**Hand-over after customer visit: remote-controlled flapping bird**

The customer sells cheap flying toys and wants a remote-controlled bird that flies by beating its wings. Children from about eight will toss it by hand in a sports hall or a calm garden. Price decides the sale, so this is a cheap product. Volume is 200,000 a year.

What they need:

- Flying mass 14 g. Light birds fly slowly and hurt nobody.
- No more than 310 mm across the wings and 230 mm long, beak to tail, to suit their box.
- At least 6 minutes of level flight on a charge. Their battery-powered range runs at 3.7 V, and they allow 2.4 W in level flight.
- Recharged in 20 minutes or less.
- Throttle for climb and descent, and left and right steering. It must hold itself upright in the air without the child correcting it.
- Radio contact to 30 m.
- It will fly into faces. Nothing hard at the front.
- If the wings are caught, the drive must cut out within half a second. It must also stop when the signal is lost.
- Between flights it should sit upright on a table.
- The off switch and charging point must be reachable without opening anything.

What it must work with:

- Their existing two-channel 2.4 GHz hand controller, which is not part of our job.
- Their charging lead, from the controller or a USB port. It supplies plain 5 V through a keyed two-pin plug of 1.25 mm pitch (PicoBlade 51021 type). The lead has no charge control of its own.

There is no payload, camera or automatic flight. Processes and suppliers are open.

The designer's answer:

## What 14 g and six minutes leave room for

At 3.7 V, 2.4 W is 0.65 A. Six minutes of that is 65 mAh, so I take a 70 mAh pouch cell of 2.1 g. A 7 mm coreless motor adds 2.7 g. A third of the mass is gone before there is a bird.

The load cases are level flight, a full cell (faster beat), caught wings and a nose-first hit.

A 275 mm span with an 87 mm root chord gives about 160 cm² per wing layer, two thirds of the enclosing rectangle. At 14 g that is 8.6 N/m², or 3.8 m/s at a lift coefficient of 1: slow enough for a hall.

## Layout choices

| Choice | Taken | Alternative, and why it loses |
|---|---|---|
| Wings | Two layers that open and close like scissors | One pair: 0.97 g centred 56 mm out, beating ±17.5° at 18 Hz, shakes the body with about 0.2 N against a weight of 0.14 N |
| Cranks | Two meshed, mirror-timed | One central crank: its pin moves 3 mm to each side, which puts the two 10 mm arms some 22° out of step in mid-stroke |
| Reduction | Two stages | One stage from 9 teeth needs 213 teeth, a 64 mm wheel in a 32 mm body |
| Steering | Magnet in a coil, 0.32 g | A small servo weighs over 1 g |
| Body | Moulded foam | About 70 cm² of 0.8 mm ABS skin weighs 6 g |

Each rocker carries the lower spar of one side and the upper spar of the other. The two rockers swing in opposition, so their inertia largely cancels. Lower wings swing from 16° above level to 19° below, upper wings from 17° to 52°. The mean dihedral stays at 16.5°, which rights the bird in roll.

## Eighteen beats from a 7 mm motor

A 9-tooth pinion drives a 48-tooth wheel. A second 9-tooth pinion on that wheel drives a 40-tooth crank gear, 23.7:1 in all. At 26,000 rpm that is 18 beats a second.

The motor gives 1.1 × (1 − 26,000/45,000) = 0.46 mN m at that speed. Through gears that pass 75%, the cranks get 8.2 mN m. I estimate a mean need of 7, still to be tested. Peaks near 20 mN m come from the rotor's inertia.

The second pinion may touch only one crank gear, or the train locks. Setting it off-centre clears the other gear's tips by 0.5 mm. The motor turns clockwise seen from the beak, so the two mesh forces on the driven crank oppose each other and it stays on its pinion.

A 3 mm throw, 12.8 mm link and 10 mm arm give a 35° stroke. No stops are needed.

## Where the beat loads the structure

I estimate 4.8 N along each link on a full cell. Of this, 0.2 N swings the spars' foam edges, which is why they are of light foam: 0.6 cm³ at 33 g/l is 0.02 g apiece.

- **Spar, 0.8 mm carbon rod:** 4.8 N × 10 mm shared by two spars is 24 N mm; over 0.050 mm³ that is 480 MPa. Pultruded carbon takes over twice that. A wing caught alone can get the stalled motor's 19.6 mN m / 3 mm × 10 mm = 65 N mm, or 1,300 MPa: the supplier must confirm that strength, or the rod gets thicker.
- **Crank pin, 1.3 mm:** 4.8 N × 5.3 mm / 0.216 mm³ = 118 MPa from the link alone.
- **Wing pivot, same diameter:** it carries both links, so up to 236 MPa. This is the most stressed metal in the bird and needs a life test.

Each pin has a smooth journal and a thinner knurled tip that passes the running bore untouched. Its shoulder stops on the piece that holds it and sets the end play. In the frame, crush ribs grip the journal, because glass-filled nylon cracks under a heavy press fit.

## Steering with a third of a gram

At 4 m/s the air presses with 9.6 Pa. On a 2.7 cm² rudder, with its centre of pressure 7 mm behind the hinge, that is about 0.02 mN m. The coil gives 0.034, and the crossed tape hinges take a quarter of it at 30° of throw. The tapes also centre the blade when the current stops.

## Foam, heat and the closed cell

The body parts on its middle plane, so every pocket draws sideways. A rib seats the motor's sleeve and a bulkhead closes off the cell. The motor takes in 2.4 W and delivers 1.1 W, so 1.3 W is heat. Air enters by the wing slot, passes the motor and leaves through an 11 × 25 mm vent in the back and by the belly.

## Pieces at 200,000 a year

Every moulded piece can carry its own tool.

| Pieces | Material | Process | What it asks of the shape |
|---|---|---|---|
| Body halves | Foam | Bead-foam moulding | Walls of about 3 mm, 1.5° draft, 4° at shut-offs |
| Beak | EPDM rubber | Rubber moulding | Tapered socket |
| Gear frame | PA6-GF30 | Injection moulding | Draws along the gear axes |
| Pinion, compound gear, rockers | PA6 | Injection moulding | Centre distances opened 0.17 mm at the pinions for scatter and swelling |
| Crank gears, links | Acetal | Injection moulding | Thin webs, no slides |
| Eight pins | Stainless 304 | Cold heading | One wire, three lengths |
| Wing films, spar tapes | PP, 0.05 mm | Die cutting | Both films on one die; heat-sealed |
| Wing anchor, tail mount | ABS | Injection moulding | One slide, for the mount's boom socket |
| Tailplane, fin, rudder | Foam sheet | Die cutting | Flat outlines, slots and tabs |
| Receiver board | FR4, 0.4 mm | Etched and placed | Lies in the parting plane |

Motor, cell, actuator, carbon rods and tubes, the spars' foam edges, hinge tape, switch, lamp and connectors are bought. The foam edges are of polypropylene like the spar tapes, so that they can be heat-sealed to them: glue would peel off.

## Leads, assembly and service

Motor, coil and cell share one keyed seven-way plug. Since the lead gives only 5 V, the charger sits on the bird's board. It supplies 0.26 A and watches a thermistor in the cell. The aerial is a quarter wave: 300 / (4 × 2.4) = 31 mm.

The gearbox is built first: compound gear, motor, cranks in a timing jig, rockers, links. Boom, spine and spars follow, then both films on their rear anchor, the sealed tapes, the foam edges and the tail. This goes into the right body half with board and cell; the plug is pushed in, the left half closes it and the beak goes on last. The body is glued, so a dead cell ends the toy. That stays open: from February 2027 the EU wants portable batteries that the user can remove. I ask the customer where it will sell; for the EU the body needs a hatch.

## Check against the brief

| Target | Verdict |
|---|---|
| 14 g | **Missed: 15.7 g.** The body halves take 3.5 g; lighter foam is the first remedy: half the density saves 1.75 g. At 13.95 g that leaves 0.05 g, less than the larger cell adds, so other pieces must get lighter too |
| 310 × 230 mm | Met: 280 mm with wings level, about 202 mm long |
| 6 min at 2.4 W | Power missed: the motor alone takes 2.4 W, and radio, lamp and steering bring it to 0.74 A × 3.7 V = 2.7 W; the step down to 14 g may not save the 0.3 W, since I budgeted the 2.4 W for 14 g. That has to be measured, and a motor with lower losses must save the rest. Time missed: 70 mAh / 0.67 A = 6.3 min, but 70 mAh / 0.74 A = 5.7 min with lamp and steering, and less down to 3.5 V. A larger cell, sized on its discharge curve, costs 0.3 g per 10 mAh and needs a roomier bay, for which the body must grow toward the tail |
| 20 min charge | To be tested: 70 mAh / 0.26 A = 16 min, plus the taper at the end. For the larger cell the current must rise in proportion |
| Climb, steering, self-righting | To be tested. Balance lies at 38% of the root chord |
| 30 m radio, with their controller | To be tested |
| Nothing hard at the front | Missed in part: beak and head are soft, but carbon spars run along the wings' front edges. A foam edge puts 2 mm of soft foam ahead of each spar and beyond its tip. It starts 20 mm out, since nearer in it would hit the body on the downstroke, so 7.5 mm of each spar stay bare beside the rocker. To cover them, the body's shoulders have to be cut back. The rockers and the wing pivot's steel head also stand bare above the back, and need a soft crest ahead of them. Impact to be tested |
| Cut-out within 0.5 s | To be tested at every throttle: set to 0.3 s over a limit that falls with the throttle and the cell's voltage. It is the motor's voltage / 3.1 Ω, so 1.2 A at 3.7 V. Stall draws 3.7 V / 2.2 Ω = 1.7 A, or 3.7 V / 2.64 Ω = 1.4 A with the winding 50 K warmer (copper gains 0.4% per K), and the limit stays 15% below even that. Fixed at 1.2 A, it would miss caught wings below 1.2 A × 2.64 Ω = 3.2 V at the motor. Held only at its tip, a spar bends through the whole stroke at 3 × 2,600 N mm² × 0.61 × (137.5 mm)² / (125 mm)³ = 46 N mm about the pivot. That is 4.6 N on the link, about as in flight, and the spar springs back, so the motor may run on: the controller needs a second sign, such as the current's swing within a beat |
| Stop on lost signal | To be tested with the firmware, which is still to be written |
| Sits upright | Missed in part: it sits only with the wings closed, and a nudge of about 7° tips it. A wider belly flat has to be worked out; I ask the customer whether closing the wings by hand will do. It has to be tried from fully open, where crank and link stand in line and a push on the wings may not turn them |
| Switch and charging point | Met: both open through the belly, and the socket takes their 1.25 mm plug. The switch's knob ends 0.7 mm inside the belly's flat, so it takes a fingernail |
| Low price | Not costed: pieces, tools and assembly have to be added up before release, against a price I ask of the customer |

Other weak spots:

- Stopped open, the lower wing tips reach about 15 mm below the belly, so the child must close the wings by hand.
- The last 1.9 mm of each spar, beyond its tape, is covered in front and at the end but bare behind, and needs a look in toy-safety testing.
- At full stroke the lower spars clear the foam by roughly half a millimetre. Moulding scatter and bending can use that up, so the new shoulders must leave more.
- The foam edges are 2.4 mm thick, the taped spars only 1 mm. Over 4 × 120 mm that adds 6.7 cm² of frontal area: at 9.6 Pa and a drag coefficient of 1 about 6 mN, or 5% of the weight. The 7 mN m doesn't include it, so the need has to be measured with the edges on.
- Below about 3.5 V the motor no longer holds 18 beats at 7 mN m, so the bird sinks towards the end of a flight.

The model that follows has none of the changes still open. Next:

1. The body's shoulders and crest, with foam on to the rockers, the spars' strength, the cut-out's second sign, the firmware, the costing, and the tests of impact and cut-out; all hold up release.
2. Cell, motor, foam and the other pieces, weighed together to reach 14 g; they hold up release too.
3. Belly flat, the cell's bay and hatch, and the customer's answers on them, which hold up only the body's mould.

design.py (build123d, millimetres) builds the pieces and their assembly, and ends with product, the parts list, where each made piece names the folder of its shop programs. Its other words: bodies: what moves as one, the first standing still; joins: how the copies of a body hold; joints: a tree, each at 0 in the pose drawn; holds_by: the pair that keeps a setting, or hand, or load; flexible: thin and springy; loops: pins that close a linkage; couples: gears, screws, belts and cables; cables: drawn only; order: each copy with the way it comes from, and how far; show: about six seconds of the product at work; set: formed after fitting; along: threaded on before the wire is fixed; slings: cloth or cord fast to two bodies; limbs: a latch, tab or flap that bends as part of its piece; yearly: how many are made in a year; spec: the ratings, loads, sizes and flows of such a product; drives: what moves each axis; tolerances: datums, sizes and fits that matter, by piece. Part 1 of 2:

FILE: design.py
"""Radio-controlled four-wing flapping bird. x: span, to its left; y: aft from the leading edge; z: up."""
import functools
import math

from build123d import *


PIVOT_HEIGHT = 33  # the wing pivot over the belly; the heights below count from the pivot
DRAFT, SHUT_OFF = 1.5, 4  # the second where cavity and core slide shut on each other
LEAD_IN = 0.2  # at the mouths of the small bores

# Wings
DIHEDRAL, GAPE = 16.5, 0.5  # with the wings closed, upper and lower spars stand GAPE above and below the dihedral
FILM_T = 0.05
WING_EDGE = [(137.5, 0), (135.3, 10.5), (129.5, 20.5), (100, 46.2), (3, 86.6)]  # laid flat, tip to root: an arc through three points, then tangent arcs
WING_NOTCH_R, WING_NOTCH_Y = 13.7, -3.7  # clears the rockers
HOOK_SLOT, CREASE_R, WING_ROOT = (4.4, 3), 0.75, 1.8  # the films bend this far to each side of the spine
SPAR_D, SPAR_L, SPAR_ROOT = 0.8, 131, 6.5
SPAR_OFFSET = 1.25  # upper and lower spars lie this far each side of a line through the pivot
FILM_OFFSET = SPAR_OFFSET - SPAR_D / 2 - FILM_T  # from the pivot to the inner face of each layer
SPAR_TAPE_L, SPAR_TAPE_START, SPAR_TAPE_LAP, SPAR_TAPE_SLOPE = 122, 13.6, 3, 30
SPAR_EDGE_W, SPAR_EDGE_REACH, SPAR_EDGE_FROM, SPAR_EDGE_TO = 2.4, 2.5, 20, 140  # soft foam ahead of each spar; nearer the pivot it would hit the body
ROD_D, ROD_BORE = 1.5, 0.7  # spine and boom are tubes
SPINE_Y, SPINE_L = 7.6, 72.5
BOOM_Y, BOOM_L, BOOM_Z = 3.4, 85, -6.8
GLUE_PLAY = 0.05

# Gear train, seen from the beak: X to the bird's left, Y up, Z forward of the spars
MODULE, PRESSURE_ANGLE = 0.3, 20
PINION_TEETH, WHEEL_TEETH, CRANK_TEETH = 9, 48, 40
PINION_FORM, WHEEL_FORM = (0.4, 0.98), (-0.2, 1.45)  # shift and addendum, in modules; the wheels' long teeth stay in mesh as play and load part the centres
DEDENDUM, ROOT_ROUND = 1.45, 0.08  # the first in modules
MESH_OPENING = 0.17  # on the pinions' centre distances: 0.09 of backlash, for the mould's scatter and the nylon's swell
RATIO, MOTOR_RPM = WHEEL_TEETH * CRANK_TEETH / PINION_TEETH**2, 26000  # 23.7 : 1, so 18 beats a second
CRANK_OPENING = 0.1  # on the cranks' centre distance: the links' push bends the carriers toward each other
CRANK_AT = Vector((MODULE * CRANK_TEETH + CRANK_OPENING) / 2, -15.3)
COMPOUND_ANGLE = 225  # from the left crank, so that the small pinion clears the right one
COMPOUND_AT = CRANK_AT + Vector(MODULE * (CRANK_TEETH + PINION_TEETH) / 2 + MESH_OPENING, 0).rotate(Axis.Z, COMPOUND_ANGLE)
MOTOR_AT = Vector(0, COMPOUND_AT.Y + math.sqrt((MODULE * (WHEEL_TEETH + PINION_TEETH) / 2 + MESH_OPENING) ** 2 - COMPOUND_AT.X**2))
THROW, LINK_L, ARM_L, STROKE = 3, 12.8, 10, 35
# Each pin has a head, a smooth journal and a thinner, knurled tip. It is pressed in until its shoulder stops, which sets the end play
JOURNAL_D, TIP_D, PIN_HEAD_D, PIN_HEAD_H = 1.3, 1, 2.2, 0.45
GEAR_PILOT, TIP_L, LINK_TIP_L = 1.7, 1.1, 2  # the journals go this far into the frame, and take the bending there
RUN_PLAY, PRESS_BORE = 0.05, 0.97  # greased bores; the knurls, 1.08 across, pass them untouched
PILOT_BORE, PILOT_RIBS, PILOT_GRIP, PILOT_RIB_R = 1.33, 3, 0.08, 0.2  # crush ribs grip and centre each journal in the frame
TIP_GRIP = 0.01  # light, since the frame's glass-filled nylon cracks; there the knurls hold
SEAT_BAND, TIP_BAND, RUN_BAND, PIN_BAND, MOTOR_BAND = [-0.03, 0.035], [-0.01, 0.055], [-0.025, 0.04], [-0.025, 0], [-0.04, 0.045]  # under and over the size as drawn
SEAT_POSITION = 0.12  # the zone for the gears' axes
END_PLAY = 0.1
HUB_R, EYE_R = 1.6, 1.4
GATE_X, GATE_STEP = 1.3, 0.4  # a step in each wheel's hub sinks the gate's vestige under the thrust face
ROCKER_LAP, ROCKER_FACE, ROCKER_HUB = 0.15, 1.5, 3.1  # Z of a rocker's back, its face and its hub's end
SOCKET_D, SOCKET_FROM, SOCKET_TO = 2.2, 3.6, 12.5
NECK_Z, NECK_R, NECK_FILLET = 2.6, (4, 7.5), 1.2  # the necks beside the hub carry the spars' bending and the link's twist, and fall to the face between these radii
LINK_T, LINK_W, LINK_Z = 1, 1.4, ROCKER_FACE + END_PLAY
PLATE_Z, FRAME_WALL, CARRIER_T, BOSS_R = -ROCKER_HUB - END_PLAY, 1, 2.9, 1.8
SEAT_Z = -8  # the face behind the compound gear
CRANK_TEETH_Z, CRANK_HUB_Z, GEAR_WEB = (-2, -0.5), (PLATE_Z + END_PLAY, 0.6), 0.8
WHEEL_Z, COMPOUND_Z = (-7.6, -6.5), (SEAT_Z + END_PLAY, -0.3)
PINION_Z = (-8.2, -5.2)
PIVOT_PILOT = COMPOUND_Z[1] - SEAT_Z + GEAR_PILOT - (ROCKER_HUB - PLATE_Z)  # so that wing pivot and compound gear take the same pin
MOTOR_Z = SEAT_Z - FRAME_WALL
SLEEVE_END, PIVOT_BOSS_END, COMPOUND_BOSS_END = -13, -9.7, -11
TONGUE_W = 4
GUSSET_AT, GUSSET_W, GUSSET_REACH, GUSSET_END = Vector(3.8, -11.4), 2.8, (2.8, 0.9), -9.7  # it reaches out from the sleeve's wall: at the carrier and at its end
MOTOR_D, MOTOR_L, MOTOR_SEAT, SHAFT_D, SHAFT_OUT = 7, 16.5, 3, 1, 3.2
MOTOR_BORE, MOTOR_RIBS, MOTOR_GRIP, RIB_R = 7.04, 8, 0.08, 0.5  # crush ribs grip and centre the can
SLEEVE_R = MOTOR_D / 2 + FRAME_WALL + 0.1

# Body. Each row is a section: crown (y, z), keel (y, z), half width at the brow ridge, the ridge's share of the depth, fullness of cheek and of belly, sharpness of the ridge
BODY_ROWS = [
    (-32.8, -17.3, -25.9, -24.8, 4.8, 0.27, 5.4, 3.7, 0.5),
    (-28.8, -10.6, -21, -24, 7.6, 0.22, 8.4, 5.4, 1),
    (-21, -5, -15, -24.2, 11.1, 0.19, 12.7, 8, 1),
    (-11, -3.1, -8, -27, 14.1, 0.175, 16.7, 10.7, 1),
    (-1, -3.8, 0, -30.8, 16, 0.185, 19.2, 12.9, 0.65),
    (12, -3.6, 12, -33.6, 15.6, 0.24, 16.2, 11.2, 0.25),
    (27, -3.1, 27, -34.2, 13.2, 0.28, 12.6, 9, 0),
    (38, -3, 38, -33.3, 12.1, 0.3, 11, 7.6, 0),
    (52, -3, 52, -26.3, 10.4, 0.32, 11, 7.2, 0),
    (65, -3, 65, -19, 9.5, 0.34, 11.4, 8.8, 0),
    (72, -3.5, 72, -13.5, 5.8, 0.36, 7, 5, 0),
    (76, -4.3, 76, -9.8, 2.8, 0.38, 3.5, 2.4, 0),
]
BROW_OVERHANG = 1  # the cheek falls in under the ridge
SOLE_DRAFT = 0.7  # of the flat under the belly, on which the bird sits between flights
FOAM_WALL = 3.1
EYE_AT, EYE_YAW, EYE_PITCH, EYE_ROLL = (11.3, -16.4, -13.9), -22, 22, 9
EYE_HOLLOW, EYE_HOLLOW_OUT, EYEBALL, EYEBALL_OUT = (3, 9.5, 3.7), 1.7, (1.8, 5.8, 2.1), -1.7  # half axes, and how far each centre stands out
BEAK_ROWS = [(0, 4.8, 0), (2.5, 4, 0.3), (5, 3, 0.7), (7.2, 2, 1.2), (8.7, 1.25, 1.5), (9.25, 0.7, 1.65), (9.4, 0.25, 1.7)]  # along, half width, droop
SPIGOT, SPIGOT_L, SPIGOT_TAPER, BEAK_HOLLOW = (3.6, 2.8), 2.5, 20, 5.5  # half axes of the oval that clocks the beak
SLOT_Y, SLOT_END_Y, SLOT_X, SLOT_R = (-4.3, 3.4), (-3.5, 1.9), 11.6, 2  # in the crown, for rockers and links: at the middle and at its ends
PLATE_SEAT_X = 3.7  # behind the slot
ROOM_Y, SADDLE_Y, SADDLE_Z = (-24, 63), (10, 14.5), -19  # the hollow, and the rib across it that seats motor and board
TONGUE_ROOM = 0.4  # behind and beside the frame's tongue, where it enters that rib
AIR_PORT, VENT_Y, VENT_X = (5, 10), (15.5, 40.5), 5.5  # air from the opening passes the saddle, runs along the motor and leaves by the back and the belly
RIB_HEIGHT = 9  # behind the board, from its lower edge
CELL, CELL_AT = (12, 20, 6), Vector(0, 55.6, -11.5)
CELL_ROOM, CELL_SEAT, BULKHEAD_Z = (0.5, 0.25, 0.4), 2, -18  # room to swell; how far the cell reaches into its bulkhead
GRIP_R, GRIP_DEPTH = 8, 1.5  # the finger notch across the belly at the charge socket

# Receiver: X aft, Y up, parts toward the bird's left
BOARD_T, BOARD_Y, BOARD_Z = 0.4, 11.3, -31.3
BOARD_OUTLINE = [(0, 0), (23, 0), (31.2, 3.5), (31.2, 17.5), (14.4, 17.5), (14.4, 14.7), (0, 14.7)]  # its top edge bears on the motor's sleeve against the charging plug, and its step backs the motor
CHARGE_AT, LAMP_AT, SWITCH_AT, SWITCH_TRAVEL = (4.8, 2.95), (9.4, 1.8), (16.5, 2.4), 1.5
PLUG_PITCH, PLUG_TOP = 1.25, 5.8
PLUG_X, PLUG_Y, PLUG_WAYS = 25.5, 14.7, ["MOTOR", "COIL_B", "COIL_A", "VSW", "BAT", "THERM", "GND"]  # one keyed plug takes the leads of motor, coil and cell
AERIAL_AT = (2.4, 11.7)
WINDOW_X, WINDOW_FLARE = 1.9, 25
LEFT_WINDOW, RIGHT_WINDOW = (SWITCH_AT[0] + 4.6 - WINDOW_X, 4), (5.8, 2)  # length and width
LEAD_D, LOOP_R = 0.6, 2.3
PLUG_Z = BOARD_Z + PLUG_Y + 0.45
LEAD_Z = PLUG_Z + 2 * LOOP_R

# Tail: X across, Y aft along the tailplane, Z off its underside
TAIL_Y, TAIL_Z, TAIL_ANGLE = 87.5, -1.8, 14
TAIL_T = 0.8  # one sheet of extruded polystyrene foam
TAIL_NOSE, TAIL_NOTCH = 1, [(13, 78.5), (3.8, 58)]
TAIL_EDGE = [(11.8, TAIL_NOSE), (32.5, 27.5), (53, 64), (48, 79), (40, 81), TAIL_NOTCH[0]]  # an arc through three points, then tangent arcs
TENON, TENON_H = (5, 11), 2  # from the mount through the tailplane into the fin
FIN_T, FIN_TAB = 2, (36, 50)
FIN_TOP = [(89, 4.1), (105, 9.6), (125, 18)]
HINGE_Y, FIN_HEIGHT, FIN_GAP = 147, 27, 1.2
RUDDER_T, RUDDER_THROW = 1, 30
RUDDER_GAP = FIN_GAP * RUDDER_T / FIN_T
RUDDER_EDGE = [(RUDDER_GAP, 28.5), (17, 37.5), (17.5, 17)]  # aft of the hinge
COIL_Z, COIL_D, COIL_BORE, COIL_L = 16.6, 6.5, 4.2, 4
COIL_CHEEK = (0.5, 3, 5)
MAGNET_D, MAGNET_T, FORK = 3, 2, (3, 7)
HINGE_TAPE_T, HINGE_TAPE_W, HINGE_TAPE_LAPS, HINGE_TAPE_Z = 0.025, 2.5, (3.5, 3.5), (21.5, 24.1)  # at full throw they take a quarter of the coil's torque
ANCHOR_Y, ANCHOR_END, RING_R = 78.1, 81, 1.7
KEY_D, KEY_L, KEY_Z = 1.2, 1.8, -3.6  # the mount's peg in the anchor, which squares the tail to the wings
MOUNT_R, MOUNT_WALL, SHOE = 1.75, 1, (5, 14)

UP = (Align.CENTER, Align.CENTER, Align.MIN)
DOWN = (Align.CENTER, Align.CENTER, Align.MAX)


def sin(degrees):
    return math.sin(math.radians(degrees))


def cos(degrees):
    return math.cos(math.radians(degrees))


def tan(degrees):
    return math.tan(math.radians(degrees))


def bearing(vector):
    return math.degrees(math.atan2(vector.Y, vector.X))


def mirrored(point):
    return Vector(-point.X, point.Y)


# With the wings closed, crank and link stand in one line
ARM_ANGLE = bearing(CRANK_AT) + math.degrees(math.acos((CRANK_AT.length**2 + ARM_L**2 - (LINK_L + THROW) ** 2) / (2 * CRANK_AT.length * ARM_L)))
ARM_AT = Vector(ARM_L, 0).rotate(Axis.Z, ARM_ANGLE)
CRANK_ANGLE = bearing(ARM_AT - CRANK_AT)
THROW_AT = CRANK_AT + Vector(THROW, 0).rotate(Axis.Z, CRANK_ANGLE)
TIMING = 90 / CRANK_TEETH  # a quarter pitch from crank pin to tooth lets two equal gears mesh as mirror images


def meshing(tooth_angle, teeth, toward, other_teeth):
    """The angle of a tooth of the gear that lies in the direction toward and meshes with this one."""
    return toward + 180 + (180 - (tooth_angle - toward) * teeth) / other_teeth


COMPOUND_TURN = meshing(CRANK_ANGLE + TIMING, CRANK_TEETH, COMPOUND_ANGLE, PINION_TEETH)
PINION_TURN = meshing(COMPOUND_TURN, WHEEL_TEETH, bearing(MOTOR_AT - COMPOUND_AT), PINION_TEETH)


# ---------------------------------------------------------------- gearbox
def gear_outline(teeth, form):
    """Involute teeth with round roots, the first on +X."""
    shift, addendum = form
    pitch_r = MODULE * teeth / 2
    base_r, root_r, tip_r = pitch_r * cos(PRESSURE_ANGLE), pitch_r + MODULE * (shift - DEDENDUM), pitch_r + MODULE * (shift + addendum)
    foot_r = root_r + ROOT_ROUND
    involute = lambda r: math.tan(a := math.acos(min(base_r / r, 1))) - a
    thick = MODULE * (math.pi / 2 + 2 * shift * tan(PRESSURE_ANGLE))
    flank = lambda r, turn, side: Vector(r, 0).rotate(Axis.Z, turn + side * math.degrees(thick / (2 * pitch_r) + involute(pitch_r) - involute(r)))
    radii = [max(base_r, foot_r), (max(base_r, foot_r) + tip_r) / 2, tip_r]
    edges = []
    for turn in (360 * k / teeth for k in range(teeth)):
        for side in (-1, 1):
            edges.append(Edge.make_three_point_arc(*(flank(r, turn, side) for r in radii)))
            if foot_r < base_r:
                edges.append(Edge.make_line(flank(foot_r, turn, side), flank(base_r, turn, side)))
        edges.append(Edge.make_line(flank(tip_r, turn, -1), flank(tip_r, turn, 1)))
        edges.append(Edge.make_three_point_arc(flank(foot_r, turn, 1), Vector(root_r, 0).rotate(Axis.Z, turn + 180 / teeth), flank(foot_r, turn + 360 / teeth, -1)))
    face = Face(Wire(edges))
    return face if face.normal_at().Z > 0 else -face


def bore(d, depth, lead_in=LEAD_IN, draft=0.0):
    """A hole down from z = 0, d at its floor, with a chamfered mouth; to subtract."""
    mouth = d / 2 + (depth - lead_in) * tan(draft)
    with BuildPart(mode=Mode.PRIVATE) as hole:
        with BuildSketch(Plane.XZ):
            Polygon((0, 0), (0, -depth), (d / 2, -depth), (mouth, -lead_in), (mouth + lead_in, 0), align=None)
        revolve(axis=Axis.Z)
    return hole.part


def pin_seat(journal_d, pilot, depth):
    """A stepped hole down from z = 0: its ribs grip a pin's journal over pilot, its step stops the shoulder, and it takes the knurled tip; to subtract."""
    with BuildPart(mode=Mode.PRIVATE) as seat:
        with BuildSketch():
            Circle(PILOT_BORE / 2)
            with PolarLocations((journal_d - PILOT_GRIP) / 2 + PILOT_RIB_R, PILOT_RIBS, start_angle=90):
                Circle(PILOT_RIB_R, mode=Mode.SUBTRACT)
        extrude(amount=-pilot)
        Cone((journal_d - LEAD_IN) / 2, (journal_d + LEAD_IN) / 2, LEAD_IN, align=DOWN)
        Cylinder((TIP_D - TIP_GRIP) / 2, depth, align=DOWN)
    return seat.part


def bar(a, b, width):
    """A round-ended bar between two points, for a sketch."""
    with BuildSketch(mode=Mode.PRIVATE) as outline:
        with Locations((a + b) / 2):
            SlotCenterToCenter((b - a).length, width, rotation=bearing(b - a))
    return outline.sketch


def make_gear_frame():
    """Front plate with wing pivot and crank carriers; a half ring bridges the compound gear to the motor's sleeve."""
    taper = lambda length: length * tan(0.7)
    shoulder = Vector(4.8, CRANK_AT.Y + 5.6)
    with BuildPart() as frame:
        with BuildSketch(Plane.XY.offset(PLATE_Z)):
            Polygon((-1.2, 0), mirrored(shoulder), shoulder, (1.2, 0), align=None)
        extrude(amount=-FRAME_WALL)
        with BuildSketch(Plane.XY.offset(PLATE_Z)):  # crank carriers
            add(bar(shoulder, CRANK_AT, 2 * BOSS_R))
            mirror(about=Plane.YZ)
            with Locations(MOTOR_AT):
                Circle(MOTOR_D / 2 + 0.5, mode=Mode.SUBTRACT)
        extrude(amount=-CARRIER_T)
        with Locations(MOTOR_AT + (0, 0, PLATE_Z)):  # sleeve, open below in front of its seat
            Cone(SLEEVE_R - taper(PLATE_Z - SLEEVE_END), SLEEVE_R, PLATE_Z - SLEEVE_END, align=DOWN)
        for side in (-1, 1):  # gussets brace the carriers on the sleeve against the links' pull
            for z, reach in zip((PLATE_Z - CARRIER_T, GUSSET_END), GUSSET_REACH):
                with BuildSketch(Plane.XY.offset(z)):
                    with Locations((side * (GUSSET_AT.X + reach / 2), GUSSET_AT.Y)):
                        Rectangle(reach, GUSSET_W - 2 * taper(PLATE_Z - CARRIER_T - z))
            loft()
        add(frame_throat(SEAT_Z), mode=Mode.SUBTRACT)
        with BuildSketch(Plane.XY.offset(SEAT_Z)):  # tongue for the compound gear, deep enough to keep the teeth in mesh, and cored from behind
            add(bar(MOTOR_AT, COMPOUND_AT, TONGUE_W))
        extrude(amount=COMPOUND_BOSS_END - SEAT_Z, taper=1)
        with Locations(COMPOUND_AT + (MOTOR_AT - COMPOUND_AT).normalized() * 2.6 + (0, 0, MOTOR_Z)):
            Cone(TONGUE_W / 2 - 1, TONGUE_W / 2 - 1.05, MOTOR_Z - COMPOUND_BOSS_END, align=DOWN, mode=Mode.SUBTRACT)
        for at, end in ((Vector(0, 0), PIVOT_BOSS_END), (Vector(0, BOOM_Z), SLEEVE_END)):
            with Locations(at + (0, 0, PLATE_Z)):
                Cone(BOSS_R - taper(PLATE_Z - end), BOSS_R, PLATE_Z - end, align=DOWN)
        with BuildSketch(Plane.XZ):  # web under the pivot
            half = FRAME_WALL / 2
            Polygon((-half, PIVOT_BOSS_END), (half, PIVOT_BOSS_END), (half + 0.08, PLATE_Z), (-half - 0.08, PLATE_Z), align=None)
        extrude(amount=-BOOM_Z)
        add(frame_pin_seats(), mode=Mode.SUBTRACT)
        add(frame_sockets(), mode=Mode.SUBTRACT)
        with Locations(MOTOR_AT + (0, 0, SEAT_Z)):  # the pinion passes through
            Cylinder(2.1, FRAME_WALL, align=DOWN, mode=Mode.SUBTRACT)
        with BuildSketch(Plane.XY.offset(MOTOR_Z)):  # the part of the bore that grips has no draft
            with Locations(MOTOR_AT):
                Circle(MOTOR_BORE / 2)
                with PolarLocations((MOTOR_D - MOTOR_GRIP) / 2 + RIB_R, MOTOR_RIBS, start_angle=180 / MOTOR_RIBS):
                    Circle(RIB_R, mode=Mode.SUBTRACT)
        extrude(amount=-MOTOR_SEAT, mode=Mode.SUBTRACT)
    return frame.part


def frame_pin_seats():
    """For the pins of cranks, wing pivot and compound gear, from the front."""
    seats = [Pos(at + (0, 0, PLATE_Z)) * pin_seat(JOURNAL_D, GEAR_PILOT, CARRIER_T) for at in (CRANK_AT, mirrored(CRANK_AT))]
    return [*seats, Pos(Z=PLATE_Z) * pin_seat(JOURNAL_D, PIVOT_PILOT, PLATE_Z + SPINE_Y),
            Pos(COMPOUND_AT + (0, 0, SEAT_Z)) * pin_seat(JOURNAL_D, GEAR_PILOT, SEAT_Z - COMPOUND_BOSS_END)]


def frame_sockets():
    """For spine, boom and motor, from behind."""
    sockets = ((Vector(0, 0), PIVOT_BOSS_END, -SPINE_Y, ROD_D + 0.02), (Vector(0, BOOM_Z), SLEEVE_END, -BOOM_Y, ROD_D + 0.02), (MOTOR_AT, SLEEVE_END, MOTOR_Z - MOTOR_SEAT, MOTOR_BORE))
    return [Location(at + (0, 0, mouth), (180, 0, 0)) * bore(d, floor - mouth, draft=0.7) for at, mouth, floor, d in sockets]


def frame_throat(floor):
    """The room for motor pinion and compound gear, from the frame's face back to floor."""
    lean = (PLATE_Z - floor) * tan(SHUT_OFF)
    with BuildPart(mode=Mode.PRIVATE) as throat:
        with Locations(MOTOR_AT + (0, 0, floor)):
            Cone(SLEEVE_R + 0.05, SLEEVE_R + 0.05 + lean, PLATE_Z - floor, align=UP)
        with BuildSketch(Plane.YZ):
            Polygon((MOTOR_AT.Y - lean, floor), (0, floor), (0, PLATE_Z), (MOTOR_AT.Y, PLATE_Z), align=None)
        extrude(amount=2 * SLEEVE_R, both=True, mode=Mode.SUBTRACT)
        with Locations(MOTOR_AT + (0, 0, floor)):
            Cone(MOTOR_D / 2 - 0.1, MOTOR_D / 2, PLATE_Z - floor, align=UP)
    return throat.part


def make_pinion():
    """Its bore is blind, and stops on the shaft's end."""
    with BuildPart() as pinion:
        extrude(gear_outline(PINION_TEETH, PINION_FORM), amount=PINION_Z[1] - PINION_Z[0])
        with Locations(Rot(180, 0, 0)):
            add(bore(PRESS_BORE, MOTOR_Z + SHAFT_OUT - PINION_Z[0], LEAD_IN / 2), mode=Mode.SUBTRACT)
    return pinion.part


def compound_recess():
    """Leaves the web thinner than the rim."""
    return Solid.make_cylinder(MODULE * WHEEL_TEETH / 2 - 1.3, WHEEL_Z[1] - WHEEL_Z[0] - GEAR_WEB, Plane.XY.offset(WHEEL_Z[0]))


def gate_step(end):
    """In the rear end of a hub; to subtract."""
    return Solid.make_box(1, 2 * HUB_R, GATE_STEP, Plane(origin=(GATE_X - 0.4, -HUB_R, end)))


def make_compound_gear():
    with BuildPart() as gear:
        extrude(Pos(Z=WHEEL_Z[0]) * gear_outline(WHEEL_TEETH, WHEEL_FORM), amount=WHEEL_Z[1] - WHEEL_Z[0])
        add(compound_recess(), mode=Mode.SUBTRACT)
        with BuildSketch(Plane.XY.offset(WHEEL_Z[0])):  # lightening holes
            with PolarLocations(4, 5):
                Circle(1.4)
        extrude(amount=WHEEL_Z[1] - WHEEL_Z[0], mode=Mode.SUBTRACT)
        with Locations((0, 0, COMPOUND_Z[0])):
            Cylinder(HUB_R, WHEEL_Z[1] - COMPOUND_Z[0], align=UP)
        add(gate_step(COMPOUND_Z[0]), mode=Mode.SUBTRACT)
        extrude(Pos(Z=WHEEL_Z[1]) * gear_outline(PINION_TEETH, PINION_FORM), amount=COMPOUND_Z[1] - WHEEL_Z[1])
        with Locations((0, 0, COMPOUND_Z[1])):
            add(bore(JOURNAL_D + RUN_PLAY, COMPOUND_Z[1] - COMPOUND_Z[0], LEAD_IN / 2), mode=Mode.SUBTRACT)
    return gear.part


def make_crank_gear():
    back, front = CRANK_TEETH_Z
    with BuildPart() as gear:
        extrude(Pos(Z=back) * Rot(Z=TIMING) * gear_outline(CRANK_TEETH, WHEEL_FORM), amount=front - back)
        with Locations((0, 0, back + GEAR_WEB)):
            Cylinder(MODULE * CRANK_TEETH / 2 - 1.3, front - back, align=UP, mode=Mode.SUBTRACT)
        with BuildSketch(Plane.XY.offset(back)):  # lightening holes, which also take the timing jig's pegs
            with PolarLocations(THROW + 0.15, 3, start_angle=90, angular_range=270):
                Circle(0.75)
        extrude(amount=GEAR_WEB, mode=Mode.SUBTRACT)
        with Locations((0, 0, CRANK_HUB_Z[0])):
            Cone(HUB_R, HUB_R - 0.05, CRANK_HUB_Z[1] - CRANK_HUB_Z[0], align=UP)
        add(gate_step(CRANK_HUB_Z[0]), mode=Mode.SUBTRACT)
        with BuildSketch(Plane.XY.offset(back)):  # rib from hub to crank boss and rim
            add(bar(Vector(0, 0), Vector(THROW + 1.6, 0), 1.2))
        extrude(amount=front - back)
        with BuildSketch(Plane.XY.offset(back)):  # bridge from hub to crank boss
            add(bar(Vector(0, 0), Vector(THROW, 0), 1.8))
        extrude(amount=CRANK_HUB_Z[1] - back)
        with Locations((THROW, 0, back)):
            Cone(EYE_R, EYE_R - 0.05, ROCKER_FACE - back, align=UP)
        with Locations((THROW, 0, ROCKER_FACE)):
            add(bore(PRESS_BORE, ROCKER_FACE - back, LEAD_IN / 2), mode=Mode.SUBTRACT)
        with Locations((0, 0, CRANK_HUB_Z[1])):
            add(bore(JOURNAL_D + RUN_PLAY, CRANK_HUB_Z[1] - CRANK_HUB_Z[0], LEAD_IN / 2), mode=Mode.SUBTRACT)
    return gear.part


def make_link():
    with BuildPart() as link:
        with BuildSketch() as outline:
            add(bar(Vector(0, 0), Vector(LINK_L, 0), LINK_W))
            with Locations((0, 0), (LINK_L, 0)):
                Circle(HUB_R)
            fillet(outline.vertices().filter_by(lambda v: abs(abs(v.Y) - LINK_W / 2) < 0.01), 1.5)
        extrude(amount=LINK_T)
        with Locations((0, 0, LINK_T), (LINK_L, 0, LINK_T)):
            add(bore(JOURNAL_D + RUN_PLAY, LINK_T, LEAD_IN / 2), mode=Mode.SUBTRACT)
    return link.part


def socket_planes():
    """A rocker's lower left and upper right spar sockets: z runs out along the spar."""
    planes = []
    for angle in (DIHEDRAL - GAPE, 180 - DIHEDRAL - GAPE):
        way = Vector(cos(angle), sin(angle))
        planes.append(Plane(origin=way.rotate(Axis.Z, -90) * SPAR_OFFSET, x_dir=(0, 0, 1), z_dir=way))
    return planes


def socket_windows():
    """Each spar's hole is three half-round windows, open in turn to the rear (-1) and the front (1), so that the mould needs no slides."""
    length, r, windows = (SOCKET_TO - SPAR_ROOT) / 3, (SPAR_D + GLUE_PLAY) / 2, []
    for socket in socket_planes():
        for k, side in enumerate((-1, 1, -1)):
            with BuildPart(mode=Mode.PRIVATE) as window:
                for along, flare in [(0, 0), (length, 0)] if k < 2 else [(0, 0), (length - LEAD_IN, 0), (length, LEAD_IN)]:
                    with BuildSketch(socket.offset(SPAR_ROOT + k * length + along)):
                        add(bar(Vector(0, 0), Vector(side * 1.2, 0), 2 * (r + flare)))
                loft(ruled=True)
            windows.append((window.part, side))
    return windows


def make_rocker():
    """Half-lapped at the hub, so that two of them, back to back, hold all four spars in one plane; only their hubs meet."""
    lower, upper = socket_planes()
    with BuildPart() as rocker:
        with BuildSketch(Plane.XY.offset(ROCKER_LAP)) as lap:
            for socket, reach in ((lower, SOCKET_FROM), (upper, SPAR_ROOT)):
                add(bar(socket.origin, socket.origin + socket.z_dir * (reach + 0.8), SOCKET_D + 0.1))
            add(bar(lower.origin, ARM_AT, 1.6))
            fillet(lap.vertices().sort_by_distance((HUB_R, 0))[0], NECK_FILLET)
            Circle(HUB_R)
            fillet(lap.vertices().sort_by_distance((-HUB_R, 0))[0], NECK_FILLET)
        extrude(amount=NECK_Z - ROCKER_LAP)
        with BuildSketch(Plane.XZ):  # the necks fall to the face, and leave room for the link
            Polygon((NECK_R[0], NECK_Z), (NECK_R[1], ROCKER_FACE), (SOCKET_TO, ROCKER_FACE), (SOCKET_TO, NECK_Z), align=None)
        revolve(axis=Axis.Z, mode=Mode.SUBTRACT)
        with Locations((0, 0, END_PLAY / 2)):
            Cylinder(HUB_R, ROCKER_HUB - END_PLAY / 2, align=UP)
        with Locations(ARM_AT):
            Cylinder(EYE_R, 2 * ROCKER_FACE)
        for socket in (lower, upper):
            with BuildSketch(socket.offset(SOCKET_FROM)):
                Circle(SOCKET_D / 2)
            extrude(amount=SOCKET_TO - SOCKET_FROM)
        for window, side in socket_windows():
            add(window, mode=Mode.SUBTRACT)
        with Locations((0, 0, ROCKER_HUB)):
            add(bore(JOURNAL_D + RUN_PLAY, ROCKER_HUB, LEAD_IN / 2), mode=Mode.SUBTRACT)
        with Locations(ARM_AT + (0, 0, ROCKER_FACE), Location(ARM_AT - (0, 0, ROCKER_FACE), (180, 0, 0))):
            add(bore(PRESS_BORE, ROCKER_FACE, LEAD_IN / 2), mode=Mode.SUBTRACT)
    return rocker.part


LINK_PIN = (JOURNAL_D, LINK_T + 2 * END_PLAY, LINK_TIP_L)  # the journal's diameter and length, and the tip's length
CRANK_PIN = (JOURNAL_D, CRANK_HUB_Z[1] + END_PLAY - PLATE_Z + GEAR_PILOT, TIP_L)
PIVOT_PIN = (JOURNAL_D, ROCKER_HUB + END_PLAY - PLATE_Z + PIVOT_PILOT, TIP_L)


def pin_profile(journal_d, journal_l, tip_l):
    """(r, z) of a shouldered pin, from tip to head; its head bears on z = 0."""
    r, tip, head, end = journal_d / 2, TIP_D / 2, PIN_HEAD_D / 2, -journal_l - tip_l
    return [(0, end), (tip - 0.12, end), (tip, end + LEAD_IN), (tip, -journal_l), (r, -journal_l), (r, 0), (head, 0), (head, PIN_HEAD_H - 0.2), (head - 0.2, PIN_HEAD_H), (0, PIN_HEAD_H)]


def shouldered_pin(sizes):
    with BuildPart() as pin:
        with BuildSketch(Plane.XZ):
            Polygon(*pin_profile(*sizes), align=None)
        revolve(axis=Axis.Z)
    return pin.part


def make_link_pin():
    return shouldered_pin(LINK_PIN)


def make_crank_pin():
    return shouldered_pin(CRANK_PIN)


def make_pivot_pin():
    return shouldered_pin(PIVOT_PIN)


def make_motor():
    with BuildPart() as motor:
        Cylinder(MOTOR_D / 2, MOTOR_L, align=DOWN)
        chamfer(motor.edges().filter_by(GeomType.CIRCLE), 0.3)
        Cylinder(1.4, 0.4, align=UP)  # front bush
        with Locations((0, 0, 0.4)):
            Cylinder(SHAFT_D / 2 + 0.02, MOTOR_L - 1, align=DOWN, mode=Mode.SUBTRACT)
    return motor.part


def make_motor_shaft():
    """Drawn plain; its end has a straight knurl that bites into the pinion"""
    with BuildPart() as shaft:
        with Locations((0, 0, SHAFT_OUT)):
            Cylinder(SHAFT_D / 2, MOTOR_L + SHAFT_OUT - 1.5, align=DOWN)
        chamfer(shaft.edges().sort_by(Axis.Z)[-1], 0.1)
    return shaft.part


# ---------------------------------------------------------------- wings
def carbon_rod(d, length, hollow=0):
    with BuildPart() as rod:
        Cylinder(d / 2, length, align=UP)
        chamfer(rod.edges().filter_by(GeomType.CIRCLE), d / 8)
        if hollow:
            Cylinder(hollow / 2, length, align=UP, mode=Mode.SUBTRACT)
    return rod.part


def make_spar():
    return carbon_rod(SPAR_D, SPAR_L)


def make_spine():
    return carbon_rod(ROD_D, SPINE_L, ROD_BORE)


def make_boom():
    return carbon_rod(ROD_D, BOOM_L, ROD_BORE)


def folded(legs, folds, thickness):
    """The section of a strip that starts along +X on Y = 0; between its legs lie folds (angle, inner radius), + folding up."""
    at, way, sides = Vector(0, thickness / 2), Vector(1, 0), ([], [])
    skin = lambda point, way, side: point + way.rotate(Axis.Z, 90) * (side - 0.5) * thickness
    for leg, (angle, radius) in zip(legs, [*folds, (0, 0)]):
        end = at + way * leg
        centre = end + way.rotate(Axis.Z, 90) * math.copysign(radius + thickness / 2, angle)
        arc = [(centre + (end - centre).rotate(Axis.Z, turn), way.rotate(Axis.Z, turn)) for turn in (0, angle / 2, angle)]
        for side, edges in enumerate(sides):
            edges.append(Edge.make_line(skin(at, way, side), skin(end, way, side)))
            if angle:
                edges.append(Edge.make_three_point_arc(*(skin(*station, side) for station in arc)))
        at, way = arc[-1]
    ends = [Edge.make_line(sides[0][k] @ t, sides[1][k] @ t) for k, t in ((0, 0), (-1, 1))]
    return Face(Wire([*sides[0], *sides[1], *ends]))


def arc_chain(points):
    """For a BuildLine: an arc through the first three points, and tangent arcs on to the others."""
    arcs = [Edge.make_three_point_arc(*(Vector(point) for point in points[:3]))]
    for end in points[3:]:
        arcs.append(Edge.make_tangent_arc(arcs[-1] @ 1, arcs[-1] % 1, Vector(end)))
    return arcs


def wing_outline():
    """A film from tip to tip, laid flat: X runs along its spars."""
    with BuildSketch(mode=Mode.PRIVATE) as outline:
        with BuildLine():
            add(arc_chain(WING_EDGE))
            Polyline(WING_EDGE[-1], (0, WING_EDGE[-1][1]), (0, 0), WING_EDGE[0])
        make_face()
        mirror(about=Plane.YZ)
        with Locations((0, WING_NOTCH_Y)):
            Circle(WING_NOTCH_R, mode=Mode.SUBTRACT)
        with Locations((0, (ANCHOR_Y + ANCHOR_END) / 2)):
            RectangleRounded(*HOOK_SLOT, 0.5, mode=Mode.SUBTRACT)
    return outline.sketch


def wing_half(side, dihedral):
    """Where the flat outline lies on the left (1) or right (-1) half of a creased film."""
    setback = (CREASE_R + FILM_T) * tan(dihedral) - (CREASE_R + FILM_T / 2) * math.radians(dihedral)
    return Rot(Y=-side * dihedral) * Pos(X=side * setback)


def wing_film(dihedral):
    """One film for both wings of a layer, creased along the spine. The planes of its underside meet in the Y axis."""
    span, chord = WING_EDGE[0][0], WING_EDGE[-1][1]
    with BuildPart() as film:
        with BuildSketch(Plane.XZ):
            add(Rot(Z=-dihedral) * Pos(X=-span - (CREASE_R + FILM_T) * tan(dihedral)) * folded([span, span], [(2 * dihedral, CREASE_R)], FILM_T))
        extrude(amount=-chord)
        extrude(wing_half(1, dihedral) * wing_outline(), amount=1, both=True, mode=Mode.INTERSECT)
        split(bisect_by=Plane.YZ)
        mirror(about=Plane.YZ)
    return film.part


def make_upper_wing():
    return wing_film(DIHEDRAL + GAPE)


def make_lower_wing():
    return wing_film(DIHEDRAL - GAPE)


WRAP_R, TAPE_FOLD_R = (SPAR_D + FILM_T) / 2, 0.3
SPAR_TAPE_FOLDS = [(180 + SPAR_TAPE_SLOPE, WRAP_R), (-SPAR_TAPE_SLOPE, TAPE_FOLD_R)]
SPAR_TAPE_LEGS = [SPAR_TAPE_LAP, (WRAP_R * (1 + cos(SPAR_TAPE_SLOPE)) - FILM_T - (TAPE_FOLD_R + FILM_T) * (1 - cos(SPAR_TAPE_SLOPE))) / sin(SPAR_TAPE_SLOPE), 0.8]


def make_spar_tape():
    """Heat-sealed to one face of the film, led tightly round the spar, and sealed down on the other face."""
    with BuildPart() as tape:
        with BuildSketch(Plane.XZ):
            add(folded(SPAR_TAPE_LEGS, SPAR_TAPE_FOLDS, FILM_T))
        extrude(amount=SPAR_TAPE_L / 2, both=True)
    return tape.part


def make_spar_edge():
    """Soft foam ahead of a taped spar and beyond its tip. X runs out along the spar, Y aft; alike above and below, so that it fits all four."""
    with BuildPart() as edge:
        with BuildSketch(Plane.YZ.offset(SPAR_EDGE_FROM)):
            add(bar(Vector(SPAR_EDGE_W / 2 - SPAR_EDGE_REACH, 0), Vector(0, 0), SPAR_EDGE_W))
        extrude(amount=SPAR_EDGE_TO - SPAR_EDGE_FROM)
        with BuildSketch(Plane.YZ.offset(SPAR_EDGE_FROM)):  # groove for the taped spar, open to the film behind it
            Circle(SPAR_D / 2 + 2 * FILM_T + 0.01)
            with Locations((-0.05, 0)):
                Rectangle(SPAR_EDGE_W, 2 * SPAR_EDGE_W, align=(Align.MIN, Align.CENTER))
        extrude(amount=SPAR_ROOT + SPAR_L + 0.4 - SPAR_EDGE_FROM, mode=Mode.SUBTRACT)
    return edge.part


def spine_seat():
    return bore(ROD_D + GLUE_PLAY, SPINE_Y + SPINE_L - ANCHOR_Y)


def make_wing_anchor():
    """A post from boom to spine, which goes through both films and keeps them taut; its hook holds them down. It stops on the spine's end. Z runs forward."""
    thick, hook_under, hook_t, hook_w, hook_l = ANCHOR_END - ANCHOR_Y, 1.3, 1.3, 1.8, 2
    with BuildPart() as anchor:
        with BuildSketch():
            with Locations((0, 0), (0, BOOM_Z)):
                Circle(RING_R)
            add(bar(Vector(0, BOOM_Z), Vector(0, hook_under), hook_w))
            with Locations((0, KEY_Z)):
                Circle(KEY_D / 2 + 0.9)
        extrude(amount=-thick)
        with BuildSketch():
            with Locations((0, hook_under + hook_t / 2)):
                RectangleRounded(hook_w, hook_t, 0.4)
        extrude(amount=-thick - hook_l)
        add(spine_seat(), mode=Mode.SUBTRACT)
        with Locations((0, BOOM_Z)):
            add(bore(ROD_D + GLUE_PLAY, thick), mode=Mode.SUBTRACT)
        with Locations(Location((0, KEY_Z, -thick), (180, 0, 0))):
            add(bore(KEY_D + 0.02, thick), mode=Mode.SUBTRACT)
    return anchor.part


# ---------------------------------------------------------------- body
def section_edges(row, start):
    """Crown and flank of the left half; they meet in the brow ridge, and begin at x = start."""
    top_y, top_z, keel_y, keel_z, brow, share, cheek, belly, sharp = row
    at = lambda x, down: Vector(x, top_y + (keel_y - top_y) * down, top_z + (keel_z - top_z) * down)
    flank = lambda x, down: at(x, share + (1 - share) * down)
    return [Edge.make_bezier(at(start, 0), at(0.4 * brow, 0.02), at((0.98 - 0.28 * sharp) * brow, 0.42 * share), at(brow, share)),
            Edge.make_bezier(at(brow, share), flank(brow - BROW_OVERHANG * sharp, 0.18), flank(cheek, 0.6), flank(belly, 0.97), at(start, 1))]


def even(rows, count=30):
    """Rows at even steps, on curves that pass through the given ones and never overshoot them."""
    steps = [math.dist(a[:5], b[:5]) for a, b in zip(rows, rows[1:])]
    rates = [[(v - u) / h for u, v in zip(a, b)] for a, b, h in zip(rows, rows[1:], steps)]
    slopes = [rates[0], *([2 * p * q / (p + q) if p * q > 0 else 0 for p, q in zip(a, b)] for a, b in zip(rates, rates[1:])), rates[-1]]
    out = []
    for i in range(count):
        s, k = i * sum(steps) / (count - 1), 0
        while k < len(steps) - 1 and s > steps[k]:
            s, k = s - steps[k], k + 1
        t, h = s / steps[k], steps[k]
        out.append([(1 + 2 * t) * (1 - t) ** 2 * a + t * (1 - t) ** 2 * h * p + t * t * (3 - 2 * t) * b + t * t * (t - 1) * h * q for a, b, p, q in zip(rows[k], rows[k + 1], slopes[k], slopes[k + 1])])
    return out


def half_loft(rows, start):
    outlines = [section_edges(row, start) for row in even(rows)]
    return Solid.make_loft([Wire([crown, flank, Edge.make_line(flank @ 1, crown @ 0)]) for crown, flank in outlines])


def inset(before, row, after):
    """The row of the room inside a row of the skin; it lies further in where the skin slopes."""
    top_y, top_z, keel_y, keel_z, brow, share, cheek, belly, sharp = row
    top, keel = Vector(top_y, top_z), Vector(keel_y, keel_z)
    down, depth = (keel - top).normalized(), (keel - top).length
    crown_run, keel_run = (Vector(*after[k:k + 2]) - Vector(*before[k:k + 2]) for k in (0, 2))
    over, under = (FOAM_WALL / down.cross(run.normalized()).length for run in (crown_run, keel_run))
    side = FOAM_WALL * (1 + 0.08 * sharp) * math.hypot(1, 2 * (after[4] - before[4]) / (crown_run + keel_run).length)
    top, keel = top + down * over, keel - down * under
    return (top.X, top.Y, keel.X, keel.Y, brow - side, (share * depth - (0.7 - 0.36 * sharp) * over) / (depth - over - under), cheek - 1.12 * side, belly - 0.72 * side, sharp / 2)


def room_rows():
    rows = even(BODY_ROWS)[1:-2]
    return [inset(*three) for three in zip(rows, rows[1:], rows[2:])]


def beak_plane():
    """The face that the beak sits on: z runs out toward its tip, y up toward the crown."""
    top_y, top_z, keel_y, keel_z = BODY_ROWS[0][:4]
    return Plane(origin=(0, (top_y + keel_y) / 2, (top_z + keel_z) / 2), x_dir=(1, 0, 0), z_dir=(0, keel_z - top_z, top_y - keel_y))


def ellipsoid(half_axes):
    with BuildPart(mode=Mode.PRIVATE) as egg:
        Sphere(1, rotation=(90, 0, 180))
        scale(by=half_axes)
    return egg.part


def oval_cone(grow, length):
    """The beak's spigot along Z, larger by grow."""
    with BuildPart(mode=Mode.PRIVATE) as cone:
        for z in (0, length):
            with BuildSketch(Plane.XY.offset(z)):
                Ellipse(*(half + grow - z * tan(SPIGOT_TAPER) for half in SPIGOT))
        loft()
    return cone.part


EYE = Pos(EYE_AT) * Rot(Z=EYE_YAW) * Rot(X=EYE_PITCH) * Rot(Y=EYE_ROLL)
GRIP_Y = BOARD_Y + CHARGE_AT[0]
CELL_FRONT, CELL_REAR = CELL_AT.Y - CELL[1] / 2 - CELL_ROOM[1], CELL_AT.Y + CELL[1] / 2 + CELL_ROOM[1]
BULKHEAD_Y = (CELL_FRONT - 2.8, CELL_FRONT + CELL_SEAT)


def under_sole(rise):
    """All that lies under the belly's flat, raised by rise; to subtract."""
    with BuildPart(mode=Mode.PRIVATE) as ground:
        with Locations(Location((0, 0, rise - PIVOT_HEIGHT), (0, -SOLE_DRAFT, 0))):
            Box(40, 140, 10, align=DOWN)
    return ground.part


@functools.cache
def body_skin():
    """The left half of head and body as one solid."""
    with BuildPart(mode=Mode.PRIVATE) as skin:
        add(half_loft(BODY_ROWS, -0.3))
        add(EYE * Pos(X=EYE_HOLLOW_OUT) * ellipsoid(EYE_HOLLOW), mode=Mode.SUBTRACT)
        add(EYE * Pos(X=EYEBALL_OUT) * ellipsoid(EYEBALL))
        add(Location(beak_plane()) * oval_cone(0, SPIGOT_L))
        add(under_sole(0), mode=Mode.SUBTRACT)
        with BuildSketch(Plane.YZ.offset(-1)):  # finger notch
            with Locations((GRIP_Y, GRIP_DEPTH - PIVOT_HEIGHT - GRIP_R)):
                Circle(GRIP_R)
        extrude(amount=12, taper=-DRAFT, mode=Mode.SUBTRACT)
        with BuildSketch(Plane.XY.offset(-20)):  # draft on the tail end
            end = BODY_ROWS[-1][0]
            Polygon((-1, end - 0.05), (10, end - 0.35), (10, end + 1), (-1, end + 1), align=None)
        extrude(amount=20, mode=Mode.SUBTRACT)
        split(bisect_by=Plane.YZ)
    return skin.part


@functools.cache
def body_room(side):
    """The hollow of the left (1) or right (-1) half, toward +X"""
    lean = 20 * tan(DRAFT)
    with BuildPart(mode=Mode.PRIVATE) as room:
        add(half_loft(room_rows(), -0.6))
        with BuildSketch(Plane.XY.offset(-40)):  # solid nose and tail end
            for front, rear in ((-35, ROOM_Y[0]), (ROOM_Y[1], 80)):
                Polygon((-1, front), (19, front - lean), (19, rear + lean), (-1, rear), align=None)
        extrude(amount=40, mode=Mode.SUBTRACT)
        with BuildSketch(Plane.YZ.offset(-1)):  # saddle, the cell's bulkhead, and a pad behind the finger notch
            for (front, rear), z in ((SADDLE_Y, SADDLE_Z), (BULKHEAD_Y, BULKHEAD_Z)):
                with Locations((front, z)):
                    Rectangle(rear - front, -z, align=(Align.MIN, Align.MIN))
            with Locations((GRIP_Y, GRIP_DEPTH - PIVOT_HEIGHT - GRIP_R)):
                Circle(GRIP_R + FOAM_WALL)
            if side < 0:  # a rib that backs the board at its switch
                with Locations((BOARD_Y + SWITCH_AT[0], BOARD_Z + RIB_HEIGHT)):
                    Rectangle(FOAM_WALL + 0.1, 2 * RIB_HEIGHT, align=(Align.CENTER, Align.MAX))
        extrude(amount=20, taper=-DRAFT, mode=Mode.SUBTRACT)
        add(under_sole(FOAM_WALL), mode=Mode.SUBTRACT)
        add(EYE * Pos(X=EYE_HOLLOW_OUT) * ellipsoid(tuple(half + FOAM_WALL for half in EYE_HOLLOW)), mode=Mode.SUBTRACT)
    return room.part


def belly_window(length, width):
    """For charge socket, lamp and switch; its side flares outward, square to the skin."""
    with BuildPart(mode=Mode.PRIVATE) as window:
        with BuildSketch(Plane.YZ.offset(-0.6)):
            with Locations((BOARD_Y + WINDOW_X, BOARD_Z + 5.5)):
                RectangleRounded(length, 10, 1.2, align=(Align.MIN, Align.MAX))
        extrude(amount=width + 5, taper=SHUT_OFF)
        split(bisect_by=Plane(origin=(width, 0, BOARD_Z + FOAM_WALL), z_dir=(cos(WINDOW_FLARE), 0, sin(WINDOW_FLARE))), keep=Keep.BOTTOM)
    return window.part

@functools.cache
def body_pockets(side):
    """Seats, wire ways and openings of the left (1) or right (-1) half, all drawn from the parting plane toward +X."""
    start = Plane.YZ.offset(-0.6)
    with BuildPart(mode=Mode.PRIVATE) as pockets:
        def pocket(y_from, y_to, z_from, z_to, depth, radius=0.5, draft=DRAFT):
            outline = Wire.make_rect(y_to - y_from, z_to - z_from)
            with Locations(Location(start) * Pos((y_from + y_to) / 2, (z_from + z_to) / 2)):
                add(Solid.extrude_taper(Face(outline.fillet_2d(radius, outline.vertices())), (0, 0, depth + 0.6), draft))

        with BuildSketch(Plane.XZ.offset(-CELL_FRONT)) as bay:  # the cell is taped to the right half
            high, deep = CELL[2] / 2 + CELL_ROOM[2], CELL[0] / 2 + CELL_ROOM[0] * (side > 0)
            with Locations((0, CELL_AT.Z)):
                Polygon((-0.6, -high), (deep, deep * tan(DRAFT) - high), (deep, high - deep * tan(DRAFT)), (-0.6, high), align=None)
            fillet(bay.vertices().group_by(Axis.X)[-1], 1.4)
        extrude(amount=CELL_FRONT - CELL_REAR)
        with BuildSketch(Plane.XY.offset(-20)):  # draft on the bay's ends
            for y, way in ((CELL_FRONT, 1), (CELL_REAR, -1)):
                Polygon(*[(-0.6, y), (10, y), (10, y + way * 10 * tan(DRAFT))][::way], align=None)
        extrude(amount=20, mode=Mode.SUBTRACT)
        with BuildSketch(Plane.XY.offset(-13)) as slot:  # rockers and links
            Polygon((-0.6, SLOT_Y[0]), (SLOT_X, SLOT_END_Y[0]), (SLOT_X, SLOT_END_Y[1]), (-0.6, SLOT_Y[1]), align=None)
            fillet(slot.vertices().group_by(Axis.X)[-1], SLOT_R)
        extrude(amount=12)
        with BuildSketch(Plane.XZ.offset(-SLOT_END_Y[1])):  # draft on the steel over the slot
            Polygon((-0.6, -1), (SLOT_X, -2), (SLOT_X, -1), align=None)
        extrude(amount=10, both=True, mode=Mode.SUBTRACT)
        pocket(SLOT_END_Y[1], FRAME_WALL + 0.3 - PLATE_Z, -10, -1, PLATE_SEAT_X, draft=SHUT_OFF)  # the frame's plate
        pocket(0, VENT_Y[0] + 2, BOOM_Z - 0.6, 0, BOSS_R + 0.05, draft=SHUT_OFF)  # the frame's web and the boom's boss
        pocket(SADDLE_Y[0] - 1.5, SADDLE_Y[1] + 1.5, MOTOR_AT.Y - AIR_PORT[0] / 2, MOTOR_AT.Y + AIR_PORT[0] / 2, AIR_PORT[1], 1)
        pocket(SADDLE_Y[0] - 1.5, TONGUE_ROOM - COMPOUND_BOSS_END, SADDLE_Z - 1.5, MOTOR_AT.Y, TONGUE_W / 2 + max(side * COMPOUND_AT.X, 0) + TONGUE_ROOM)  # the frame's tongue
        pocket(*VENT_Y, BOOM_Z - 1.5, 0, VENT_X, 1, SHUT_OFF)
        pocket(BULKHEAD_Y[0] - 1, BODY_ROWS[-1][0] + 1, BOOM_Z - 1.6, BOOM_Z - 0.2, 1.2, 0.3)  # the rudder's wires
        add(belly_window(*(LEFT_WINDOW if side > 0 else RIGHT_WINDOW)))
        if side > 0:
            pocket(BULKHEAD_Y[0] - 1, CELL_FRONT + 1, LEAD_Z - 0.7, LEAD_Z + 0.7, 4.4)  # the cell's leads
        with BuildSketch(start):  # groove for the board
            with Locations((BOARD_Y, BOARD_Z)):
                Polygon(*BOARD_OUTLINE, align=None)
        extrude(amount=0.6 + BOARD_T / 2)
        for z, radius, y_from, y_to in ((BOOM_Z, ROD_D / 2, BULKHEAD_Y[0] - 1, BOOM_L), (BOOM_Z, BOSS_R, 0, SADDLE_Y[1] + 0.6), (MOTOR_AT.Y, SLEEVE_R - 0.05, SADDLE_Y[0] - 1, SADDLE_Y[1] + 0.6)):
            with BuildSketch(Plane.XZ.offset(-y_from)):
                with Locations((0, z)):
                    Circle(radius)
            extrude(amount=y_from - y_to)
    return pockets.part


def body_half(side):
    with BuildPart(mode=Mode.PRIVATE) as half:
        add(body_skin())
        add(body_room(side), mode=Mode.SUBTRACT)
        add(body_pockets(side), mode=Mode.SUBTRACT)
    return half.part


def make_left_body():
    return body_half(1)


def make_right_body():
    with BuildPart() as half:
        add(body_half(-1))
        mirror(about=Plane.YZ, mode=Mode.REPLACE)
    return half.part


def beak_skin():
    """The head's first section, carried on to a round, drooping tip."""
    left = [beak_plane().to_local_coords(edge) for edge in section_edges(BODY_ROWS[0], 0)]
    points = [left[0] @ t for t in (0, 0.5)] + [left[1] @ t for t in (0, 0.25, 0.5, 0.75, 1)]
    points += [mirrored(p) for p in points[-2:0:-1]]
    return Solid.make_loft([Wire(Edge.make_spline([p * half / BEAK_ROWS[0][1] + (0, -droop, along) for p in points], periodic=True)) for along, half, droop in even(BEAK_ROWS, 22)])


def beak_socket():
    return oval_cone(GLUE_PLAY, BEAK_HOLLOW)


def make_beak():
    with BuildPart() as beak:
        add(beak_skin())
        add(beak_socket(), mode=Mode.SUBTRACT)
    return beak.part


# ---------------------------------------------------------------- tail
TAIL = Pos(0, TAIL_Y, TAIL_Z) * Rot(X=TAIL_ANGLE)


def on_tail(along, off):
    """(y, z) of a point along the tailplane and off its underside."""
    point = (TAIL * Pos(0, along, off)).position
    return Vector(point.Y, point.Z)


def make_tailplane():
    """One sheet of printed foam: two lobes, with slots for the mount's tenon and the fin's tab."""
    with BuildPart() as tail:
        with BuildSketch():
            with BuildLine():
                add(arc_chain(TAIL_EDGE))
                Polyline(*TAIL_NOTCH, (0, TAIL_NOTCH[1][1]), (0, TAIL_NOSE), TAIL_EDGE[0])
            make_face()
            mirror(about=Plane.YZ)
            for front, rear in (TENON, FIN_TAB):
                with Locations((0, (front + rear) / 2)):
                    Rectangle(FIN_T, rear - front, mode=Mode.SUBTRACT)
        extrude(amount=TAIL_T)
    return tail.part


def make_fin():
    """X aft, Y up. Its notch sits on the mount's tenon, its tab goes through the tailplane, and the step in its rear edge seats the coil."""
    rear, seat, coil_top = HINGE_Y - FIN_GAP, HINGE_Y - COIL_L / 2, COIL_Z + COIL_D / 2
    foot = lambda y: on_tail((y - on_tail(0, TAIL_T).X) / cos(TAIL_ANGLE), TAIL_T)
    step = lambda span, off: [on_tail(span[0], TAIL_T), on_tail(span[0], off), on_tail(span[1], off), on_tail(span[1], TAIL_T)]
    with BuildPart() as fin:
        with BuildSketch():
            with BuildLine():
                Polyline(FIN_TOP[0], foot(FIN_TOP[0][0]), *step(TENON, TENON_H), *step(FIN_TAB, 0), foot(seat), (seat, coil_top), (rear, coil_top), (rear, FIN_HEIGHT))
                Spline(*FIN_TOP, (rear, FIN_HEIGHT))
            make_face()
        extrude(amount=FIN_T / 2, both=True)
    return fin.part


def make_rudder():
    """X aft of the hinge, Y up."""
    step = COIL_Z + COIL_D / 2 + 0.4
    with BuildPart() as rudder:
        with BuildSketch() as blade:
            Polygon((RUDDER_GAP, step), (FORK[0] + 0.5, step), (FORK[0] + 0.5, COIL_Z - 2.2), *RUDDER_EDGE[::-1], align=None)
            fillet(blade.vertices().sort_by(Axis.X)[-2:], 2.5)
        extrude(amount=RUDDER_T / 2, both=True)
    return rudder.part


HINGE_SLANT = math.degrees(math.atan2(FIN_T / 2, FIN_GAP))
HINGE_FOLD_R = 0.06
HINGE_TAPE_FOLDS = [(HINGE_SLANT, HINGE_FOLD_R), (-HINGE_SLANT, HINGE_FOLD_R)]
HINGE_TAPE_LEGS = [HINGE_TAPE_LAPS[0], ((FIN_T + RUDDER_T) / 2 + HINGE_TAPE_T - (2 * HINGE_FOLD_R + HINGE_TAPE_T) * (1 - cos(HINGE_SLANT))) / sin(HINGE_SLANT), HINGE_TAPE_LAPS[1]]


def make_hinge_tape():
    """Glued from one face of the fin to the other face of the rudder; two of them cross on the hinge line and centre the blade"""
    with BuildPart() as tape:
        with BuildSketch(Plane.XZ):
            add(folded(HINGE_TAPE_LEGS, HINGE_TAPE_FOLDS, HINGE_TAPE_T))
        extrude(amount=HINGE_TAPE_W / 2, both=True)
    return tape.part


def boom_socket():
    return Location((0, ANCHOR_END, BOOM_Z), (90, 0, 0)) * bore(ROD_D + 0.02, BOOM_Y + BOOM_L - ANCHOR_END, draft=0.6)


def make_tail_mount():
    """A socket on the boom, a peg in the anchor, a web that bears the lower film, and a shoe that sets the tail's angle and whose tenon carries the fin"""
    end = BOOM_Y + BOOM_L + MOUNT_WALL
    ledge = -FILM_OFFSET - 0.25
    with BuildPart() as mount:
        with BuildSketch(Plane.XZ.offset(-ANCHOR_END)):
            with Locations((0, BOOM_Z)):
                Circle(MOUNT_R)
        extrude(amount=ANCHOR_END - end)
        with BuildSketch(Plane.YZ):
            Polygon((ANCHOR_END, BOOM_Z), (end, BOOM_Z - 0.5), on_tail(TENON[1], -MOUNT_WALL), on_tail(TENON[1], 0), on_tail(TAIL_NOSE + 0.6, 0), (TAIL_Y - 0.5, ledge), (ANCHOR_END, ledge), align=None)
        extrude(amount=KEY_D / 2, both=True)
        with BuildSketch(Plane.XZ.offset(-ANCHOR_END)):
            with Locations((0, KEY_Z)):
                Circle(KEY_D / 2)
        extrude(amount=KEY_L)
        chamfer(mount.edges().sort_by(Axis.Y)[0], LEAD_IN)
        with BuildSketch(Plane(TAIL)):
            with Locations((0, (TAIL_NOSE + SHOE[1]) / 2)):
                RectangleRounded(SHOE[0], SHOE[1] - TAIL_NOSE, 2)
        extrude(amount=-MOUNT_WALL)
        with BuildSketch(Plane(TAIL)):
            with Locations((0, sum(TENON) / 2)):
                Rectangle(FIN_T - GLUE_PLAY, TENON[1] - TENON[0] - GLUE_PLAY)
        extrude(amount=TENON_H - GLUE_PLAY / 2)
        chamfer(mount.faces().filter_by(Plane(TAIL)).sort_by(Axis.Z)[-1].edges(), 0.3)
        add(boom_socket(), mode=Mode.SUBTRACT)
    return mount.part


COIL_PINS = [Vector(side * 1.9, -COIL_L / 2, -1.9) for side in (-1, 1)]
